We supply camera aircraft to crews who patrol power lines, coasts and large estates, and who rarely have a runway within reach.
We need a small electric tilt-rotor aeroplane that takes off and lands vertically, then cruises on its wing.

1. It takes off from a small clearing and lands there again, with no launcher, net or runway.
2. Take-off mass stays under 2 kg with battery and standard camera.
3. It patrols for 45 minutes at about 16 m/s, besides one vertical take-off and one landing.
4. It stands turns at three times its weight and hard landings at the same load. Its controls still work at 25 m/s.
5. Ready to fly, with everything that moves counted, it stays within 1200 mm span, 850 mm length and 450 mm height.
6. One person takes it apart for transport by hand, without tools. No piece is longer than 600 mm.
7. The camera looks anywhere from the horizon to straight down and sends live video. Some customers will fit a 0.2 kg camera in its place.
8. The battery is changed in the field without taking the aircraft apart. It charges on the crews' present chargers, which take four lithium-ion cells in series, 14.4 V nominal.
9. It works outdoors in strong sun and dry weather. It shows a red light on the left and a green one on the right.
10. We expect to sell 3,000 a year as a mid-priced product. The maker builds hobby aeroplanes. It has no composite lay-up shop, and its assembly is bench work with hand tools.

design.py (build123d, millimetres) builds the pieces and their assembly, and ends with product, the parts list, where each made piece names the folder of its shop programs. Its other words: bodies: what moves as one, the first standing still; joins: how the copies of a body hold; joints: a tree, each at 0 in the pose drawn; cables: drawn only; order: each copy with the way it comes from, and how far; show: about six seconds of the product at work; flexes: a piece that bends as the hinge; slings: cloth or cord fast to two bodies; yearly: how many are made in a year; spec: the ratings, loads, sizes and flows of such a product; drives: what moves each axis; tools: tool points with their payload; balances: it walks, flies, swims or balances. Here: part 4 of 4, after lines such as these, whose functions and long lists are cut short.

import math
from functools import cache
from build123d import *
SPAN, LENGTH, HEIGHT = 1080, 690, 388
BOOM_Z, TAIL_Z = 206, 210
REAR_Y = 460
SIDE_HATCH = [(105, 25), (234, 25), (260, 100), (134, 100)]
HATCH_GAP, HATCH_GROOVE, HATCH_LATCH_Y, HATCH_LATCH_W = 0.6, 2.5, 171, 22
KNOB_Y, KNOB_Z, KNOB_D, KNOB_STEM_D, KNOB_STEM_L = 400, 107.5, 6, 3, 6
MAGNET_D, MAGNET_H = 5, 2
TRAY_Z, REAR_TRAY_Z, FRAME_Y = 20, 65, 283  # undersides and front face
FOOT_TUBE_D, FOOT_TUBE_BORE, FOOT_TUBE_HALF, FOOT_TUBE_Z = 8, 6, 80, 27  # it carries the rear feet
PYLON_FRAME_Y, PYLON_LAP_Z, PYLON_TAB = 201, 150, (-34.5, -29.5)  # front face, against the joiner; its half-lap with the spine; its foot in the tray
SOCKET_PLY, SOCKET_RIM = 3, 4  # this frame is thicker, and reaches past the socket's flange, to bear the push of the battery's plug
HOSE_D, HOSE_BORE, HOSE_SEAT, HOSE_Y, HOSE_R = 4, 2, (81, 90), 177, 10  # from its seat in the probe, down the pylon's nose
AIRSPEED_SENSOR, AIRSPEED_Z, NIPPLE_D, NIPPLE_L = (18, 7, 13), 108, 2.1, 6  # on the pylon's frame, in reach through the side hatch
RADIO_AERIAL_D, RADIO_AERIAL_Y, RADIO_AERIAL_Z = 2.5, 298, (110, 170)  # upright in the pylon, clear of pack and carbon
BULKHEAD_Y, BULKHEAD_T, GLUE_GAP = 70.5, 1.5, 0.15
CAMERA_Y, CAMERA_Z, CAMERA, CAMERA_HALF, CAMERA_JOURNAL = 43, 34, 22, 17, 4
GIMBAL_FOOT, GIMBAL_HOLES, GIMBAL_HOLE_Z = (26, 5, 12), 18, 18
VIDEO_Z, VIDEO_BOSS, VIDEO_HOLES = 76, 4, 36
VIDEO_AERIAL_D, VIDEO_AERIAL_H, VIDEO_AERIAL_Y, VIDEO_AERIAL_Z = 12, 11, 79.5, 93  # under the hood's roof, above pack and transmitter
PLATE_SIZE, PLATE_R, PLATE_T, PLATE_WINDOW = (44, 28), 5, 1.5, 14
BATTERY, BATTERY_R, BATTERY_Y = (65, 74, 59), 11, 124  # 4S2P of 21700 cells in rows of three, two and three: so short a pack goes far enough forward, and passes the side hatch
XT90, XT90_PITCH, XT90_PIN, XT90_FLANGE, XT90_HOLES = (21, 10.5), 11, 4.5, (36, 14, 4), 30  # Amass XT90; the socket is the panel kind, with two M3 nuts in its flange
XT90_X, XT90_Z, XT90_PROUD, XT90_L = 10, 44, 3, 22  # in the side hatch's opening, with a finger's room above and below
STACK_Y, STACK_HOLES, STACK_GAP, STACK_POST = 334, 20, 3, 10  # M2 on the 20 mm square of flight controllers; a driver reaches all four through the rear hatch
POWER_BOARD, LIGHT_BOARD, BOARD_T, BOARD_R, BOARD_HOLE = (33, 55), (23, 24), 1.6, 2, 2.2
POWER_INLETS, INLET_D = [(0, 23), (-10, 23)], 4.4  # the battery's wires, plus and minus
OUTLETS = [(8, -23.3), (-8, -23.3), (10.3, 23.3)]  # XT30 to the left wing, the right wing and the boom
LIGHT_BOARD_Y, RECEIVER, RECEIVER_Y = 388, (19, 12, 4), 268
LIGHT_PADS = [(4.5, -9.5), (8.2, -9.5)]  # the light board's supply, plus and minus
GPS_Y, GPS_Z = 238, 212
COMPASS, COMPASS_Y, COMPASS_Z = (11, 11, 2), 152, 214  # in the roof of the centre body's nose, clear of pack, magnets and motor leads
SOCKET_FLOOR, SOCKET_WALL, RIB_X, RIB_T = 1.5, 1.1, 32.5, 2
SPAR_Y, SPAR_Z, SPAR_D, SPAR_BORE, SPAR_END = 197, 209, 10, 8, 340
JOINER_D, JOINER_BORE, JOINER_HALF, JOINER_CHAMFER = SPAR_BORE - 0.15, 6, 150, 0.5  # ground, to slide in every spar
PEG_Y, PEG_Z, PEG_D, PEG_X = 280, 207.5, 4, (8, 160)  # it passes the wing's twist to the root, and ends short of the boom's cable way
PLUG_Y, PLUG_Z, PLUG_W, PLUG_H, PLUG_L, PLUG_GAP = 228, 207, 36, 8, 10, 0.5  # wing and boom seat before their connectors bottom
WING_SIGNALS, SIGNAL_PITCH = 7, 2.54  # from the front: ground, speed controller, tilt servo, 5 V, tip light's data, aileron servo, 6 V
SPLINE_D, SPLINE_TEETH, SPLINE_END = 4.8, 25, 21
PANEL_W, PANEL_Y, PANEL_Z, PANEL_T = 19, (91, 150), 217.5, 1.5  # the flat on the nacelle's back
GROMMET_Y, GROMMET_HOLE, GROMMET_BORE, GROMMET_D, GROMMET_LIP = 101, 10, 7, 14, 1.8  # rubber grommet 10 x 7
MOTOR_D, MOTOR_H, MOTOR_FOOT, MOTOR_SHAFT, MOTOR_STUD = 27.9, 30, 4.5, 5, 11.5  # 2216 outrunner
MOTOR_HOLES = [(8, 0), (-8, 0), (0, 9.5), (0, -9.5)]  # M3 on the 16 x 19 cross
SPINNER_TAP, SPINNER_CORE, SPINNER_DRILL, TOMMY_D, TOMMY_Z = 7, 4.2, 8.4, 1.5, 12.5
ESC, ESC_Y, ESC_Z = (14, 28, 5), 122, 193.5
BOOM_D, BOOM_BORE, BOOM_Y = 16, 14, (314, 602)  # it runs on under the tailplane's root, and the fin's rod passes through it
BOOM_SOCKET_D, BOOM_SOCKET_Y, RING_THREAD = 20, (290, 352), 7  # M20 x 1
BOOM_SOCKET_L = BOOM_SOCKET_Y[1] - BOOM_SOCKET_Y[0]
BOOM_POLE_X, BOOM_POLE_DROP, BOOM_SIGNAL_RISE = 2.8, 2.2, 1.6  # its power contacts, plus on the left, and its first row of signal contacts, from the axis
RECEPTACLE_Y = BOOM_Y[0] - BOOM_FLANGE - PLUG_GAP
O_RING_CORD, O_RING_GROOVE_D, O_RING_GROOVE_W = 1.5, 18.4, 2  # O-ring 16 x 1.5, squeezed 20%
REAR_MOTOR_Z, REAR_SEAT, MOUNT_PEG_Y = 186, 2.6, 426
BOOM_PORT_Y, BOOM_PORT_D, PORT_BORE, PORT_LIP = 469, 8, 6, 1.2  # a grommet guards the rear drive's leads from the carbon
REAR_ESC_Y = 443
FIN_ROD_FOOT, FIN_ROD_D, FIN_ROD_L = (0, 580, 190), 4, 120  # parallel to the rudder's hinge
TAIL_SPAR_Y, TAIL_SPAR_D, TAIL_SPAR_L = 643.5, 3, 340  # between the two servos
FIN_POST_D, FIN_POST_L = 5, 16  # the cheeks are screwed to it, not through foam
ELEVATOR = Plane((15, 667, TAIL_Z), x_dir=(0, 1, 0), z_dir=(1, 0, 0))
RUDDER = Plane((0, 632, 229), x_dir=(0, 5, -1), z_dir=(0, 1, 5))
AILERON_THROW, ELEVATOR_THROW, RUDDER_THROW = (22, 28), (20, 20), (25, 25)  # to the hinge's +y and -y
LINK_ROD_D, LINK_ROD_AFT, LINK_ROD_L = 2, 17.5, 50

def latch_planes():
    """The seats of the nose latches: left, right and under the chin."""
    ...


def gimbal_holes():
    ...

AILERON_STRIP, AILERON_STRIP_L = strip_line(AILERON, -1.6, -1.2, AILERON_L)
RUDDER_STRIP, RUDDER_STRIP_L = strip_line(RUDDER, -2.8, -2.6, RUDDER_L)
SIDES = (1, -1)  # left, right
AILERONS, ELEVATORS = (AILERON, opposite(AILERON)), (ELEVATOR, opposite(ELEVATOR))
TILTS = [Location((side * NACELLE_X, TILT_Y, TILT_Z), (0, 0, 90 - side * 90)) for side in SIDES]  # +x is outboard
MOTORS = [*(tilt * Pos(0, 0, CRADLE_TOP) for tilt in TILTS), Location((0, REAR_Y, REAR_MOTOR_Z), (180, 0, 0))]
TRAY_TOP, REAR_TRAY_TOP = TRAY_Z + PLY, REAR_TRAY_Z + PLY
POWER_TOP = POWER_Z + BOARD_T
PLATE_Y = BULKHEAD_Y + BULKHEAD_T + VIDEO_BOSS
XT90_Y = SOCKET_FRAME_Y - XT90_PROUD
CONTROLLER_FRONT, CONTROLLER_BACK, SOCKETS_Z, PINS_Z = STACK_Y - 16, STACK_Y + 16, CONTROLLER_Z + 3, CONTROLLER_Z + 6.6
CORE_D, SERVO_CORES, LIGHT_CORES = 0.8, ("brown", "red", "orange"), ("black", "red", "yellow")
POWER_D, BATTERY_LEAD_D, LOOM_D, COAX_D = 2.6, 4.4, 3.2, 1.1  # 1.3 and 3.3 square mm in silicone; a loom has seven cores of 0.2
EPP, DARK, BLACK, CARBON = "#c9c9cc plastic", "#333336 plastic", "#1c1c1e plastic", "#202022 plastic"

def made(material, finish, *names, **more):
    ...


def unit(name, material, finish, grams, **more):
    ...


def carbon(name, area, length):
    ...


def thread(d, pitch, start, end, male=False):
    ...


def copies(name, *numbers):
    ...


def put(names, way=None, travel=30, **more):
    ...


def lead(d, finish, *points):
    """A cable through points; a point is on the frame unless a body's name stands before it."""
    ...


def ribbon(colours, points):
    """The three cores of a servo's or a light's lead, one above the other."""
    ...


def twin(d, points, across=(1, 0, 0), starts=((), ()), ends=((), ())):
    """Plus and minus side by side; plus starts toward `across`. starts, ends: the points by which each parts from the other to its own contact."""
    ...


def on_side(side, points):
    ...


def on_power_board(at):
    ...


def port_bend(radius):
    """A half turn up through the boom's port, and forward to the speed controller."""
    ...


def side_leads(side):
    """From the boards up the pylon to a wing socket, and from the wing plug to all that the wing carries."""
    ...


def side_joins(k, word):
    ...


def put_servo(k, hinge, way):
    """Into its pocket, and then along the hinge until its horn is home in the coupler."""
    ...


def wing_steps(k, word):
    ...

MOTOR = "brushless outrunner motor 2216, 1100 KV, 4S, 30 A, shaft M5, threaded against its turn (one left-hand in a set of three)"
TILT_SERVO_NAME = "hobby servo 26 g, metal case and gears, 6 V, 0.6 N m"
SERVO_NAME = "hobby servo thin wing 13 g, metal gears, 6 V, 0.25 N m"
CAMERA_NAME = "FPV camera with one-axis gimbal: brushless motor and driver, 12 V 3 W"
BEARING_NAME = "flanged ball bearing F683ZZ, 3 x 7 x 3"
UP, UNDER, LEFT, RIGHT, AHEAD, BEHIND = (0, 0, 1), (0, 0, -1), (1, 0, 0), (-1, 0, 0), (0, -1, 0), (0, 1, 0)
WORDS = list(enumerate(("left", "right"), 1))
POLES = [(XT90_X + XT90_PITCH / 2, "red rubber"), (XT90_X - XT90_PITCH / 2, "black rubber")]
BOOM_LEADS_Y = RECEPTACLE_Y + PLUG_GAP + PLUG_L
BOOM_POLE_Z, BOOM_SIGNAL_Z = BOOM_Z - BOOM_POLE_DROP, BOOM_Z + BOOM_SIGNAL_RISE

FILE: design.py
# Screws that go into metal have a nylon locking patch on their thread, which is not drawn
STOCK = {
    "Magnet": f"MAGNET {MAGNET_D}x{MAGNET_H}", "Stack screw": "ISO7045 M2x10", "Controller screw": "ISO7045 M2x6", "Camera screw": "ISO7045 M2x6", "Hub screw": "ISO7045 M2x6",
    "Transmitter screw": "ISO7045 M2x4", "Fin screw": "ISO7380 M3x6", "Latch screw": "ISO7045 M2x4", "Latch insert": "INSERT M2x3", "Plate screw": "TAPPING 2.2x6.5",
    "Mount screw": "TAPPING 2.2x9.5", "Nacelle screw": "TAPPING 2.2x13", "Motor screw": "ISO7380 M3x8", "Rear motor screw": "ISO7380 M3x6",
    "Nut ring": f"ORING {BOOM_D}x{O_RING_CORD}", "Socket screw": "ISO7380 M3x8",
}

product = {
    "name": "Tilt-rotor drone",
    "yearly": 3000,
    "pieces": {
        # The foam is expanded polypropylene, steam moulded
        **made("foam", EPP, "Fuselage left", "Fuselage right", "Side hatch", "Rear hatch", "Top hatch", "Wing left", "Wing right", "Aileron left", "Aileron right"),
        **made("foam", EPP, "Tailplane", "Ventral fin", "Elevator left", "Elevator right", "Fin", "Rudder", "Servo packer"),
        **made("ASA", DARK, "Hood", "Bulkhead", "Foot left", "Foot right", "Vent left", "Vent right", "Probe", "Socket cover", "Rear foot", "Root socket left", "Root socket right", "Root rib"),
        **made("PA6-GF30", DARK, "Nacelle top", "Nacelle bottom", "Cradle", "Mount top", "Mount bottom", "Fin cheek", "Keeper"),
        **made("PA6", DARK, "Aileron coupler left", "Aileron coupler right", "Elevator coupler", "Rudder coupler", "Hatch latch", "Nose latch"),
        **made("PA6", "#8c8c90 plastic", "Wing latch"),
        "Red lens": {"folder": "lens", "material": "PC", "finish": "#d81e3c plastic"},
        "Green lens": {"folder": "lens", "material": "PC", "finish": "#2ed23c plastic"},
        **made("fabric", "#c9c9cc fabric", "Aileron web", "Elevator web", "Rudder web", flexible=True),
        **made("plywood", "plywood", "Battery tray", "Rear tray", "Pod frame", "Spine", "Pylon frame", "Socket frame", "Boom collar"),
        **made("phenolic laminate", BLACK, "Transmitter plate"),
        **made("rubber", "black rubber", "Battery pad"),
        **made("zinc", "zinc", "Tilt hub"),
        **made("aluminium 6061-T6", "black anodised", "Spinner", threads=[thread(MOTOR_SHAFT, 0.8, (0, 0, 0), (0, 0, SPINNER_TAP))]),
        "Left-hand spinner": {"folder": "spinner_left_hand", "material": "aluminium 6061-T6", "finish": "black anodised", "threads": [thread(MOTOR_SHAFT, 0.8, (0, 0, 0), (0, 0, SPINNER_TAP))]},
        **made("aluminium 6061-T6", "black anodised", "Ferrule"),
        **made("aluminium 6061-T6", "black anodised", "Ring nut", threads=[thread(BOOM_SOCKET_D, 1, (0, 0, 0), (0, 0, RING_THREAD))]),
        **made("aluminium 6061-T6", "black anodised", "Boom socket", threads=[thread(BOOM_SOCKET_D, 1, (0, 0, BOOM_SOCKET_L), (0, 0, BOOM_SOCKET_L - RING_THREAD - 1), male=True)]),
        **made("FR4", BLACK, "Power board", "Light board"),
        **{name: {"bought": size} for name, size in STOCK.items()},
        "Motor base": unit(MOTOR, "aluminium", "black anodised", 10, threads=[thread(3, 0.5, (x, y, 0), (x, y, MOTOR_FOOT)) for x, y in MOTOR_HOLES]),
        "Motor stator": unit(MOTOR, "copper on silicon steel", "copper", 31),
        "Motor bell": unit(MOTOR, "aluminium and steel", "black anodised", 27, threads=[thread(MOTOR_SHAFT, 0.8, (0, 0, MOTOR_H + 3), (0, 0, MOTOR_H + MOTOR_STUD), male=True)]),
        "Propeller CCW": unit("propeller 8 x 4.5 inch, carbon, counter-clockwise", "carbon fibre", CARBON, 8),
        "Propeller CW": unit("propeller 8 x 4.5 inch, carbon, clockwise", "carbon fibre", CARBON, 8),
        "Speed controller": unit("brushless speed controller 30 A, 2S to 6S", "FR4 in shrink sleeve", BLACK, 9),
        "Tilt servo case": unit(TILT_SERVO_NAME, "aluminium", "black anodised", 24),
        "Tilt servo output": unit(TILT_SERVO_NAME, "steel", "steel", 2, threads=[thread(2, 0.4, (SPLINE_END, 0, 0), (SPLINE_END - 4.5, 0, 0))]),
        "Servo case": unit(SERVO_NAME, "PA6-GF30", "#55555a plastic", 12),
        "Servo output": unit(SERVO_NAME, "brass and acetal", BLACK, 1),
        "Battery": unit("lithium-ion battery pack 4S2P 21700, 14.4 V 9 Ah, with protection board, 80 A fuse link and thermistor", "cells in shrink sleeve", "#2a4f9a plastic", 560),
        "Battery strap": unit("hook-and-loop strap 20 x 300", "fabric", "black fabric", 4),
        "Battery plug": unit("XT90-S anti-spark connector, female, 90 A, 120 A for seconds", "PA6", "yellow plastic", 7),
        "Battery socket": unit(
            "XT90 panel connector, male, 90 A, 120 A for seconds", "PA6", "yellow plastic", 9,
            threads=[thread(3, 0.5, (side * XT90_HOLES / 2, 0, -XT90_PROUD - SOCKET_PLY), (side * XT90_HOLES / 2, 0, -XT90_PROUD - SOCKET_PLY - XT90_FLANGE[2])) for side in SIDES],
        ),
        "Wing socket": unit(f"flanged wing connector 2+{WING_SIGNALS} poles, female, 3.5 mm power contacts, 35 A", "PA6", BLACK, 3),
        "Wing plug": unit(f"flanged wing connector 2+{WING_SIGNALS} poles, male, 3.5 mm power contacts, 35 A", "PA6", BLACK, 3),
        "Boom receptacle": unit("round connector 2+6 poles, female, 3.5 mm power contacts, 35 A", "PA6", BLACK, 3),
        "Boom plug": unit("flanged round connector 2+6 poles, male, 3.5 mm power contacts, 35 A", "PA6", BLACK, 3),
        "Flight controller": unit("flight controller F405, 5 V 0.3 A, inertial sensor, barometer, 11 outputs", "FR4", "#1f3f7a plastic", 9),
        "Radio receiver": unit("radio receiver 2.4 GHz, 5 V 0.1 A", "FR4 in shrink sleeve", BLACK, 2),
        "Satellite receiver": unit("satellite receiver, 5 V 0.05 A", "FR4 and ceramic", "#c8b48c plastic", 6),
        "Compass": unit("compass module, I2C, 5 V 0.01 A", "FR4 in shrink sleeve", BLACK, 0.5),
        "Airspeed sensor": unit("airspeed sensor, differential pressure 500 Pa, I2C, 5 V 0.01 A", "FR4 and PA6", BLACK, 3.5),
        "Pitot hose": unit(f"silicone hose {HOSE_D} x {HOSE_BORE}, cut to length", "silicone", "clear", 2, flexible=True, tube=HOSE_D),
        "Radio aerial": unit("sleeve dipole aerial 2.4 GHz, with coaxial lead and U.FL plug", "copper in shrink sleeve", BLACK, 1),
        "Video aerial": unit("circularly polarised aerial 5.8 GHz, with coaxial lead and U.FL plug", "copper in PC", BLACK, 2),
        "Camera": unit(CAMERA_NAME, "aluminium", "black anodised", 20),
        "Gimbal": unit(
            CAMERA_NAME, "aluminium", "black anodised", 10,
            threads=[thread(2, 0.4, (x, BULKHEAD_Y - CAMERA_Y, GIMBAL_HOLE_Z), (x, BULKHEAD_Y - CAMERA_Y - GIMBAL_FOOT[1], GIMBAL_HOLE_Z)) for x, _ in gimbal_holes()],
        ),
        "Video transmitter": unit("video transmitter 5.8 GHz, 12 V 3 W", "aluminium", "black anodised", 10, threads=[thread(2, 0.4, (x * STACK_HOLES / 2, y * STACK_HOLES / 2, 0), (x * STACK_HOLES / 2, y * STACK_HOLES / 2, 4)) for x in SIDES for y in SIDES]),
        "Red light": unit("LED strip, red, 5 V 0.3 W", "FR4", "white plastic", 1),
        "Green light": unit("LED strip, green, 5 V 0.3 W", "FR4", "white plastic", 1),
        "Spacer": unit("nylon spacer M2 x 3", "PA6", "white plastic", 0.05),
        "Standoff": unit(f"nylon standoff M2 x {STACK_POST}", "PA6", BLACK, 0.15, threads=[thread(2, 0.4, (0, 0, 0), (0, 0, STACK_POST))]),
        "Fin post": unit(f"round standoff M3 x {FIN_POST_L}, female-female", "aluminium", "black anodised", 0.5, threads=[thread(3, 0.5, (0, 0, 0), (0, 0, FIN_POST_L))]),
        "Boom key": unit("grooved pin 2 x 3, round head, steel, ISO 8746", "mild steel", "zinc steel", 0.12),
        "Tilt pin": unit("grooved pin 3 x 10, round head, grooved under the head only, steel", "mild steel", "steel", 0.7),
        "Bearing outer ring": unit(BEARING_NAME, "bearing steel", "steel", 0.35),
        "Bearing inner ring": unit(BEARING_NAME, "bearing steel", "steel", 0.15),
        "Lead grommet": unit(f"rubber grommet, bore {GROMMET_BORE}, for a {GROMMET_HOLE} mm hole in a {PANEL_T} mm panel", "rubber", "black rubber", 0.5, flexible=True),
        "Port grommet": unit(f"rubber grommet, bore {PORT_BORE}, for an {BOOM_PORT_D} mm hole in a 1 mm panel", "rubber", "black rubber", 0.2, flexible=True),
        "Lead tie": unit("cable tie 2.5 x 100, nylon, 80 N", "PA6", BLACK, 0.2, flexible=True),
        "Hatch knob": unit(f"nylon push rivet {KNOB_STEM_D} x {KNOB_STEM_L}, domed head", "PA6", BLACK, 0.1),
        "Link rod": unit(f"spring steel wire {LINK_ROD_D}, cut to {LINK_ROD_L}", "spring steel", "steel", 1.2),
        "Spar": carbon("carbon tube 10 x 8, cut to length", 27, SPAR_END - RIB_X),
        "Joiner": carbon(f"carbon tube 8 x 6, ground to {JOINER_D}, cut to length", 20, 2 * JOINER_HALF),
        "Foot tube": carbon("carbon tube 8 x 6, cut to length", 22, 2 * FOOT_TUBE_HALF),
        "Boom": carbon("carbon tube 16 x 14, cut to length and drilled", 47, BOOM_Y[1] - BOOM_Y[0]),
        "Wing peg": carbon("carbon rod 4, cut to length and pointed", 12.6, PEG_X[1] - PEG_X[0]),
        "Tailplane spar": carbon(f"carbon rod {TAIL_SPAR_D} x {TAIL_SPAR_L}", 7.1, TAIL_SPAR_L),
        "Fin rod": carbon("carbon rod 4 x 120", 12.6, FIN_ROD_L),
        "Aileron strip": carbon("carbon strip 2 x 2, for an aileron", 4, AILERON_STRIP_L),
        "Rudder strip": carbon("carbon strip 2 x 2, for the rudder", 4, RUDDER_STRIP_L),
    },
    "bodies": {
        "frame": ["Fuselage right-1"],
        **{
            f"cradle {word}": [f"{name}-{k}" for name in ("Cradle", "Tilt hub", "Hub screw", "Tilt pin", "Bearing inner ring", "Tilt servo output", "Motor base", "Motor stator", "Lead tie")] + copies("Motor screw", *range(4 * k - 3, 4 * k + 1))
            for k, word in WORDS
        },
        "rotor left": ["Motor bell-1", "Propeller CCW-1", "Spinner-1"],
        "rotor right": ["Motor bell-2", "Propeller CW-1", "Left-hand spinner-1"],
        "rotor rear": ["Motor bell-3", "Propeller CW-2", "Spinner-2"],
        **{f"aileron {word}": [f"Aileron {word}-1", f"Aileron coupler {word}-1", f"Aileron strip-{k}", f"Servo output-{k}"] for k, word in WORDS},
        "elevator": ["Elevator left-1", "Elevator right-1", "Elevator coupler-1", "Elevator coupler-2", "Link rod-1", "Servo output-3"],
        "rudder": ["Rudder-1", "Rudder coupler-1", "Rudder strip-1", "Servo output-4"],
        "camera": ["Camera-1"],
    },
    # Receivers, sensors, light board and speed controllers stick on double-sided tape
    # The foam's joins, the thin servos and their packers take primer and contact adhesive for polypropylene
    "joins": [
        *[join for k, word in WORDS for join in side_joins(k, word)],
        *[[a, b, "glue"] for a, b in (
            ("Fuselage left-1", "Fuselage right-1"), ("Keeper-3", "Fuselage left-1"), ("Keeper-3", "Fuselage right-1"), ("Hatch latch-1", "Side hatch-1"), ("Battery pad-1", "Battery tray-1"),
            ("Battery tray-1", "Pod frame-1"), ("Rear tray-1", "Pod frame-1"), ("Foot tube-1", "Pod frame-1"), ("Spine-1", "Pod frame-1"), ("Joiner-1", "Spine-1"),
            ("Pylon frame-1", "Joiner-1"), ("Pylon frame-1", "Spine-1"), ("Pylon frame-1", "Battery tray-1"), ("Socket frame-1", "Battery tray-1"), ("Socket frame-1", "Rear tray-1"),
            ("Boom socket-1", "Spine-1"), ("Boom collar-1", "Spine-1"), ("Boom collar-1", "Boom socket-1"),
            ("Airspeed sensor-1", "Pylon frame-1"), ("Radio aerial-1", "Fuselage right-1"), ("Video aerial-1", "Bulkhead-1"), ("Hatch knob-1", "Rear hatch-1"), ("Servo packer-3", "Tailplane-1"),
            ("Light board-1", "Rear tray-1"), ("Radio receiver-1", "Rear tray-1"), ("Satellite receiver-1", "Spine-1"), ("Bulkhead-1", "Hood-1"),
            ("Boom receptacle-1", "Boom socket-1"), ("Boom plug-1", "Boom-1"), ("Ferrule-1", "Boom-1"), ("Speed controller-3", "Boom-1"),
            ("Ventral fin-1", "Boom-1"), ("Tailplane-1", "Boom-1"), ("Ventral fin-1", "Tailplane-1"), ("Servo case-3", "Tailplane-1"), ("Servo case-4", "Tailplane-1"),
            ("Rudder coupler-1", "Rudder-1"), ("Rudder strip-1", "Rudder-1"), ("Rudder web-1", "Fin-1"), ("Rudder web-1", "Rudder-1"), ("Fin post-1", "Fin-1"),
        )],
        *[[screw, "Rear tray-1", "glue"] for screw in copies("Stack screw", 1, 2, 3, 4)],  # so they stay as studs when a board is changed from above
        *[[f"Magnet-{n}", "Fuselage right-1" if n > 1 else "Fuselage left-1", "glue"] for n in range(1, 6)],
        *[[f"Magnet-{n + 5}", "Rear hatch-1" if n < 4 else "Top hatch-1", "glue"] for n in range(1, 6)],
        *[[f"Magnet-{n}", f"Magnet-{n + 5}", "magnet"] for n in range(1, 6)],
        ["Nose latch-3", "Keeper-3", "snap"], ["Hatch latch-1", "Battery tray-1", "snap"], ["Boom key-1", "Boom socket-1", "press"], ["Fin-1", "Fin rod-1", "overmould"],
        ["Mount top-1", "Boom-1", "clamp"], ["Mount bottom-1", "Boom-1", "clamp"], ["Port grommet-1", "Boom-1", "snap"], ["Tailplane-1", "Tailplane spar-1", "overmould"],
        ["Pitot hose-1", "Probe-1", "press"], ["Pitot hose-1", "Airspeed sensor-1", "press"],
        *[[insert, "Hood-1", "press"] for insert in copies("Latch insert", 1, 2, 3)],  # melted in
        ["Battery plug-1", "Battery socket-1", "press"],  # its sprung contacts hold it, and it is pulled by hand
        # A horn wedges in its coupler's tapered socket and drives it by its shape; the packer behind its servo keeps it home
        *[[f"{coupler}-1", f"Servo output-{k}", "press"] for k, coupler in enumerate(("Aileron coupler left", "Aileron coupler right", "Elevator coupler", "Rudder coupler"), 1)],
    ],
    "joints": [
        *[{"name": f"tilt {word}", "type": "hinge", "on": "frame", "moves": f"cradle {word}", "at": list(TILTS[k - 1].position), "axis": [1, 0, 0], "range": [-10, 90]} for k, word in WORDS],
        *[{"name": f"rotor {word}", "type": "hinge", "on": f"cradle {word}", "moves": f"rotor {word}", "at": list(MOTORS[k - 1].position), "axis": [0, 0, SIDES[k - 1]]} for k, word in WORDS],
        {"name": "rotor rear", "type": "hinge", "on": "frame", "moves": "rotor rear", "at": list(MOTORS[2].position), "axis": [0, 0, -1]},
        {"name": "camera tilt", "type": "hinge", "on": "frame", "moves": "camera", "at": [0, CAMERA_Y, CAMERA_Z], "axis": [1, 0, 0], "range": [-20, 90]},
        *[
            {"name": name, "type": "hinge", "on": "frame", "moves": name, "at": list(hinge.origin), "axis": list(hinge.z_dir * way), "range": [-throw[1], throw[0]], "flexes": web}
            for name, hinge, way, throw, web in (
                ("aileron left", AILERONS[0], 1, AILERON_THROW, "Aileron web-1"), ("aileron right", AILERONS[1], -1, AILERON_THROW, "Aileron web-2"),
                ("elevator", ELEVATOR, 1, ELEVATOR_THROW, "Elevator web-1"), ("rudder", RUDDER, 1, RUDDER_THROW, "Rudder web-1"),
            )
        ],
    ],
    "slings": [["Elevator web-2", "frame", "elevator"]],  # it flexes as the left one does
    "drives": [
        *[{"joint": f"tilt {word}", "by": [f"Tilt servo case-{k}", f"Tilt servo output-{k}"], "rated": 0.2, "peak": 0.6, "speed": 400} for k, word in WORDS],
        *[{"joint": f"rotor {word}", "by": [f"Motor base-{k}", f"Motor bell-{k}"], "rated": 0.15, "peak": 0.26, "speed": 15800 * 6} for k, word in [*WORDS, (3, "rear")]],
        *[{"joint": name, "by": [f"Servo case-{k}", f"Servo output-{k}"], "rated": 0.08, "peak": 0.25, "speed": 600} for k, name in enumerate(("aileron left", "aileron right", "elevator", "rudder"), 1)],
        {"joint": "camera tilt", "by": ["Gimbal-1", "Camera-1"], "rated": 0.004, "peak": 0.008, "speed": 300},
    ],
    "tools": [{"on": "Bulkhead-1", "at": [0, CAMERA_Y, CAMERA_Z], "payload_kg": 0.2}],  # a heavier camera on the gimbal's screws, flown on the same pack
    "balances": True,  # it flies; at rest it stands on four feet
    # Rails: battery 14.4 V (16.8 full), 40 A in hover and 96 A for seconds, through its fuse link and the XT90-S plug, which is the only isolator, to the power board and its suppressor diode. From it:
    #   14.4 V, 3 x 13 A in hover and 30 A for seconds: XT30 outlets and red and black twin leads, through the wing and boom connectors, to the three 30 A speed controllers, and three black phase leads from each to its motor.
    #   6 V, 8 A: a twin lead to the flight controller's servo rail; six servos on its outputs 4 to 9 (white looms to the connectors, three-core ribbons beyond); outputs 1 to 3 command the speed controllers.
    #   5 V, 1.5 A: flight controller, radio receiver, satellite receiver, compass and airspeed sensor (both on I2C), and the light board, which feeds the tip lights (three-core ribbons).
    #   12 V, 2 A: video transmitter, and through it camera and gimbal; output 10 commands the gimbal by the same leads. A coaxial lead joins each radio to its aerial.
    # The motors have no encoder or brake, each servo has its own potentiometer, and the gimbal its own driver and angle sensor. There is no stop button: the radio disarms the motors.
    # A white loom or a black signal lead is one sleeve round its supply, ground and signal cores; the small plugs of looms, servos and motors are left out
    "cables": [
        *[
            lead(BATTERY_LEAD_D, colour, (x - 18, BATTERY_Y + BATTERY[1] / 2, 72), (x - 17, 170, 71), (x - 8, 183, 58), (x - 1, 196, XT90_Z + 1), (x, XT90_Y - XT90_L, XT90_Z))
            for x, colour in POLES
        ],
        *[
            lead(BATTERY_LEAD_D, colour, (x, XT90_Y + XT90_L, XT90_Z), (x - 2, FRAME_Y, XT90_Z), (at[0], 335, 46), (at[0], 351, 51.5), (*on_power_board(at), 63), (*on_power_board(at), POWER_TOP))
            for (x, colour), at in zip(POLES, POWER_INLETS)
        ],
        lead(3.4, "white plastic", (0, STACK_Y - 11, POWER_TOP), (0, 319, 77), (0, 309, 77.5), (0, 298, 79), (0, 294, 88), (0, 303, 93), (0, 312, 87), (0, CONTROLLER_FRONT, SOCKETS_Z)),
        *twin(2, [(1, STACK_Y - 8.5, POWER_TOP), (2, 328.5, 77), (9, STACK_Y, 78), (19, STACK_Y, 79), (24, STACK_Y, 87), (20, STACK_Y, 95), (14.7, STACK_Y, PINS_Z)], (-1, 1, 0)),
        *[cable for side in SIDES for cable in side_leads(side)],
        *twin(  # minus crosses through the spine's window, and the two run aft on either side of the spine
            POWER_D, [(*on_power_board(OUTLETS[2]), POWER_TOP), (10.3, 357, 84), (7, 346, 95), (5, 319, 97), (3, 283, 92), (1.5, 268, 91), (3.7, 248, 100), (3.7, 238, 118), (3.7, 238, 150)],
            ends=[
                [*climb, *[(side * BOOM_POLE_X, y, BOOM_POLE_Z) for y in (258, 270, RECEPTACLE_Y - PLUG_L)]]
                for side, climb in ((1, [(4, 239, 186), (3.2, 246, 199)]), (-1, [(1, 240, 184), (-2.5, 246, 198)]))
            ],
        ),
        lead(LOOM_D, "white plastic", (-3, CONTROLLER_FRONT, SOCKETS_Z), (-3, 283, 94), (-4, 252, 102), (-4, 238.5, 120), (-4, 238.5, 150), (-4, 238.5, 186), (-4, 241, 201), (-3.5, 252, 207.5), (-3.5, 266, 208), (-3, RECEPTACLE_Y - PLUG_L, BOOM_SIGNAL_Z)),
        lead(1.6, "black plastic", (3, CONTROLLER_FRONT, SOCKETS_Z), (0, 283, 97), (-3.5, 246, 106), (-4, 232, 122), (-4, 232, 150), (-4, 232, 198), (-5, 234, GPS_Z)),
        lead(  # it climbs the pylon ahead of the hose
            1.4, "black plastic", (-4.5, CONTROLLER_FRONT, SOCKETS_Z), (-14, 283, 90), (-14, 230, 94), (-10, PYLON_FRAME_Y, 96), (-5, 181, 99),
            *[(-1, HOSE_Y - 3, z) for z in (109, 119, 180, 187)], (-3.5, 171, 197), (-3, 162, 206), (0, COMPASS_Y + COMPASS[1] / 2 - 1, COMPASS_Z),
        ),
        lead(1.4, "black plastic", (-2, CONTROLLER_FRONT, SOCKETS_Z), (-12, 283, 87), (-11, 230, 91), (-6, 205, 93), (-5, 198.5, 96.5), (-5, PYLON_FRAME_Y - AIRSPEED_SENSOR[1] / 2, AIRSPEED_Z - AIRSPEED_SENSOR[2] / 2)),
        lead(1.6, "black plastic", (-5.5, CONTROLLER_FRONT, SOCKETS_Z), (-14, 303, 82), (-10, 287, 72), (-5, RECEIVER_Y + RECEIVER[1] / 2, REAR_TRAY_TOP + 2)),
        lead(COAX_D, "grey plastic", (5, RECEIVER_Y + RECEIVER[1] / 2, REAR_TRAY_TOP + 2), (5, FRAME_Y, 72), (4, 291, 84), (0.5, 297, 99), (0, RADIO_AERIAL_Y, 105), (0, RADIO_AERIAL_Y, RADIO_AERIAL_Z[0])),
        lead(  # its loop lets the nose come off
            2, "black plastic", (5.5, CONTROLLER_FRONT, SOCKETS_Z), (16, 283, 82), (17, 240, 87), (15, PYLON_FRAME_Y, 91), (15, 125, 91), (8, 117, 91), (1, 125, 91), (1, 150, 91), (-6, 158, 91), (-13, 150, 91),
            (-12, 105, 93), (-11, 88, 96), (-10, PLATE_Y + PLATE_T + 3, VIDEO_Z + 13.5),
        ),
        lead(COAX_D, "grey plastic", (13.5, PLATE_Y + 4, VIDEO_Z + 6), (19, 80, 86), (19, 80, 93), (13, VIDEO_AERIAL_Y, 97), (VIDEO_AERIAL_D / 2, VIDEO_AERIAL_Y, VIDEO_AERIAL_Z + 4)),
        lead(1.6, "black plastic", (0, PLATE_Y + 4, VIDEO_Z - 13.5), (0, 80, 47), (0, 75, CAMERA_Z + 6), (0, 69.5, CAMERA_Z + 6.5), (0, 67, CAMERA_Z + GIMBAL_HOLE_Z - GIMBAL_FOOT[2] / 2)),
        *twin(1, [(0, CONTROLLER_BACK, SOCKETS_Z), (0, 360, 85), (3, 371, 77)], (-1, 0, 0), ends=[[(x, LIGHT_BOARD_Y + y, REAR_TRAY_TOP + BOARD_T)] for x, y in LIGHT_PADS]),
        *twin(POWER_D, [(0, 350, 204), (0, 400, 204), (0, 445, 202.7), *port_bend(8.2), (0, REAR_ESC_Y + ESC[1] / 2, 217.5)], starts=[[(side * BOOM_POLE_X, BOOM_LEADS_Y, BOOM_POLE_Z)] for side in SIDES]),
        lead(1.4, "white plastic", (-3.5, BOOM_LEADS_Y, BOOM_SIGNAL_Z), (-3, 400, 203), (-1, 445, 200.8), *port_bend(10.2), (0, REAR_ESC_Y + ESC[1] / 2, 218.5)),
        *[
            lead(POWER_D, "black rubber", *on_side(side, [(start, REAR_ESC_Y - ESC[1] / 2, 216.5), (start + 2.5, y - 9, 216), (9.4, y - 5, 210.5), (9.8, y, 204), (6.5, y + 1, 198), (end, 436, 191), (end, 438, 185.5), (end, REAR_Y - MOTOR_D / 2 + 0.6, REAR_MOTOR_Z - 2.2)]))
            for side, start, y, end in ((1, 4.5, 435, 2.8), (1, 1, 432, 0), (-1, 3, 434, 2.8))
        ],
        *ribbon(SERVO_CORES, [(4.7, BOOM_LEADS_Y, BOOM_SIGNAL_Z), (4.7, 480, BOOM_Z), (4.7, 590, BOOM_Z), (5, BOOM_Y[1], BOOM_Z), (7.2, 613, BOOM_Z), (7.2, 630, BOOM_Z), (7.2, TAIL_SPAR_Y, BOOM_Z), (7.2, 650, 207.5)]),
        *ribbon(SERVO_CORES, [(3.5, BOOM_LEADS_Y, BOOM_SIGNAL_Z), (3.5, 480, BOOM_Z), (3.5, 590, BOOM_Z), (3.6, BOOM_Y[1], BOOM_Z), (4, 607, 207), (3, 611, 208)]),
    ],
    "order": [
        put("Fuselage right-1"),
        {"group": "avionics", "steps": [
            put("Rear tray-1"), put(copies("Stack screw", 1, 2, 3, 4), UNDER), put(copies("Spacer", 1, 2, 3, 4), UP), put("Power board-1", UP), put(copies("Standoff", 1, 2, 3, 4), UP),
            put("Flight controller-1", UP), put(copies("Controller screw", 1, 2, 3, 4), UP), put("Light board-1", UP),
        ]},
        {"group": "boom socket", "steps": [put("Boom socket-1"), put("Boom collar-1", AHEAD, 45), put("Boom receptacle-1", BEHIND, 55), put("Boom key-1", UP)]},
        {"group": "battery socket", "steps": [put("Socket frame-1"), put("Battery socket-1", BEHIND), put(copies("Socket screw", 1, 2), AHEAD)]},
        {"group": "chassis", "steps": [
            put("Pod frame-1"), put("Foot tube-1", BEHIND), put("Battery tray-1", AHEAD), put("@battery socket", UP), put("Pylon frame-1", UP), put("@avionics", BEHIND, 60), put("Radio receiver-1", UP), put("Spine-1", UP, 110),
            put("@boom socket", BEHIND, 45), put("Socket cover-1", UNDER), put("Battery pad-1", UP), put("Satellite receiver-1", UP), put("Airspeed sensor-1", AHEAD), put("Pitot hose-1", AHEAD),
        ]},
        put("@chassis", LEFT, 90), put("Compass-1", LEFT), put("Radio aerial-1", LEFT), put("Probe-1", AHEAD, 55),  # the hose is fed into the probe while a hand still reaches it

        put("Fuselage left-1", LEFT, 80), put(copies("Magnet", 1, 2, 3, 4, 5), UP), put("Rear foot-1", LEFT), put("Rear foot-2", RIGHT), put("Vent left-1", LEFT), put("Vent right-1", RIGHT),
        *[put(f"Keeper-{k}", plane.z_dir) for k, plane in enumerate(latch_planes(), 1)],
        *[step for k, word in WORDS for step in (put(f"Root socket {word}-1", (SIDES[k - 1], 0, 0)), put(f"Wing socket-{k}", (SIDES[k - 1], 0, 0), 40))],
        put("Joiner-1", LEFT, 210),
        {"group": "rear drive", "steps": [put("Mount bottom-1"), put(["Motor base-3", "Motor stator-3", "Motor bell-3"], UNDER), put(copies("Rear motor screw", 1, 2, 3, 4), UP)]},
        {"group": "elevator", "steps": [
            put("Elevator coupler-1"), put("Link rod-1", RIGHT), put("Elevator coupler-2", RIGHT), put("Elevator left-1", LEFT), put("Elevator right-1", RIGHT), put(copies("Elevator web", 1, 2), AHEAD),
        ]},
        {"group": "tailplane", "steps": [put("Tailplane spar-1"), put("Tailplane-1", LEFT, 400), put("@elevator", BEHIND, 40), put_servo(3, ELEVATOR, UNDER), put("Servo packer-3", UNDER)]},
        {"group": "rudder", "steps": [put("Rudder-1"), put("Rudder strip-1", LEFT), put("Rudder coupler-1", -RUDDER.z_dir)]},
        {"group": "fin", "steps": [put("Fin rod-1"), put("Fin-1", RUDDER.z_dir, 120), put("Fin post-1", LEFT), put("Rudder web-1", RUDDER.x_dir), put("@rudder", RUDDER.x_dir)]},
        {"group": "ring nut", "steps": [put("Ring nut-1"), put("Nut ring-1", BEHIND, 10)]},
        {"group": "tail", "steps": [
            put("Boom-1"), put("@ring nut", AHEAD, 60), put("Ferrule-1", AHEAD, 60), put("Boom plug-1", AHEAD), put("Port grommet-1", UP),
            put("@rear drive", UNDER), put("Speed controller-3", UP), put("Mount top-1", UP), put(copies("Mount screw", 1, 2, 3, 4), UNDER, 70),
            put("Ventral fin-1", UNDER), put("@tailplane", UP, 40), put(["Servo case-4", "Servo output-4"], UP, 40), put("Fin cheek-1", LEFT), put("Fin cheek-2", RIGHT),
            put("@fin", RUDDER.z_dir, 50), put("Fin screw-1", LEFT), put("Fin screw-2", RIGHT),
        ]},
        put("@tail", BEHIND, 60),
        *[step for k, word in WORDS for step in wing_steps(k, word)],
        {"group": "transmitter", "steps": [put("Transmitter plate-1"), put("Video transmitter-1", BEHIND), put(copies("Transmitter screw", 1, 2, 3, 4), AHEAD)]},
        {"group": "camera", "steps": [
            put("Bulkhead-1"), put(["Gimbal-1", "Camera-1"], AHEAD), put(copies("Camera screw", 1, 2), BEHIND), put("Video aerial-1", BEHIND), put("@transmitter", BEHIND), put(copies("Plate screw", 1, 2), BEHIND),
        ]},
        {"group": "nose", "steps": [
            put("Hood-1"), put("@camera", BEHIND, 95), put("Foot left-1", UNDER), put("Foot right-1", UNDER),
            *[put(f"{name}-{k}", plane.z_dir) for k, plane in enumerate(latch_planes(), 1) for name in ("Latch insert", "Nose latch", "Latch screw")],
        ]},
        put("@nose", AHEAD, 50),
        put("Battery-1", path=[[0, 0, 1.5], [0, 46, 0], [90, 0, 0]]), put(copies("Battery strap", 1, 2), in_place="threaded"), put("Battery plug-1", path=[[0, -8, 0], [60, 0, 0]]),
        {"group": "side hatch", "steps": [put("Side hatch-1"), put("Hatch latch-1", UNDER)]},
        put("@side hatch", LEFT, 40, turn={"at": [37, HATCH_LATCH_Y, SIDE_HATCH[2][1]], "axis": list(AHEAD), "angle": 28}),
        {"group": "rear hatch", "steps": [put("Rear hatch-1"), put(copies("Magnet", 6, 7, 8), UNDER), put("Hatch knob-1", UP)]}, put("@rear hatch", UP, 30),
        {"group": "top hatch", "steps": [put("Top hatch-1"), put(copies("Magnet", 9, 10), UNDER)]}, put("@top hatch", UP),
        put(["Propeller CCW-1", "Propeller CW-1"], UP), put(["Spinner-1", "Left-hand spinner-1"], UP), put("Propeller CW-2", UNDER, 18), put("Spinner-2", UNDER, 18),
    ],
    "show": [
        {"move": {"rotor left": 1080, "rotor right": 1080, "rotor rear": 1080, "camera tilt": 90}, "seconds": 1, "steady": True},
        {"move": {"rotor left": 1800, "rotor right": 1800, "rotor rear": 1800, "tilt left": 10, "tilt right": -10}, "seconds": 0.7, "steady": True},
        {"move": {"rotor left": 3240, "rotor right": 3240, "rotor rear": 2520, "tilt left": 90, "tilt right": 90, "camera tilt": 0}, "seconds": 1.4, "steady": True},
        {"move": {"rotor left": 3960, "rotor right": 3960, "aileron left": 22, "aileron right": -28, "elevator": 20, "rudder": -25}, "seconds": 0.7, "steady": True},
        {"move": {"rotor left": 5040, "rotor right": 5040, "aileron left": -28, "aileron right": 22, "elevator": -20, "rudder": 25}, "seconds": 1, "steady": True},
        {"move": {"rotor left": 6480, "rotor right": 6480, "rotor rear": 3600, "tilt left": 0, "tilt right": 0, "aileron left": 0, "aileron right": 0, "elevator": 0, "rudder": 0}, "seconds": 1.4, "steady": True},
    ],
    "spec": {
        "size": [SPAN, LENGTH, HEIGHT], "grams": 1800, "volts": 14.4,
        # Full thrust of a rotor, and the lift of a wing in a turn at three times the weight
        "loads": [
            *[{"on": name, "newtons": 12, "way": list(UP)} for name in ("Cradle-1", "Cradle-2", "Mount bottom-1")],
            *[{"on": f"Wing {word}-1", "newtons": 27, "way": list(UP), "at": [SIDES[k - 1] * SPAN / 4, SPAR_Y, SPAR_Z]} for k, word in WORDS],
        ],
    },
}
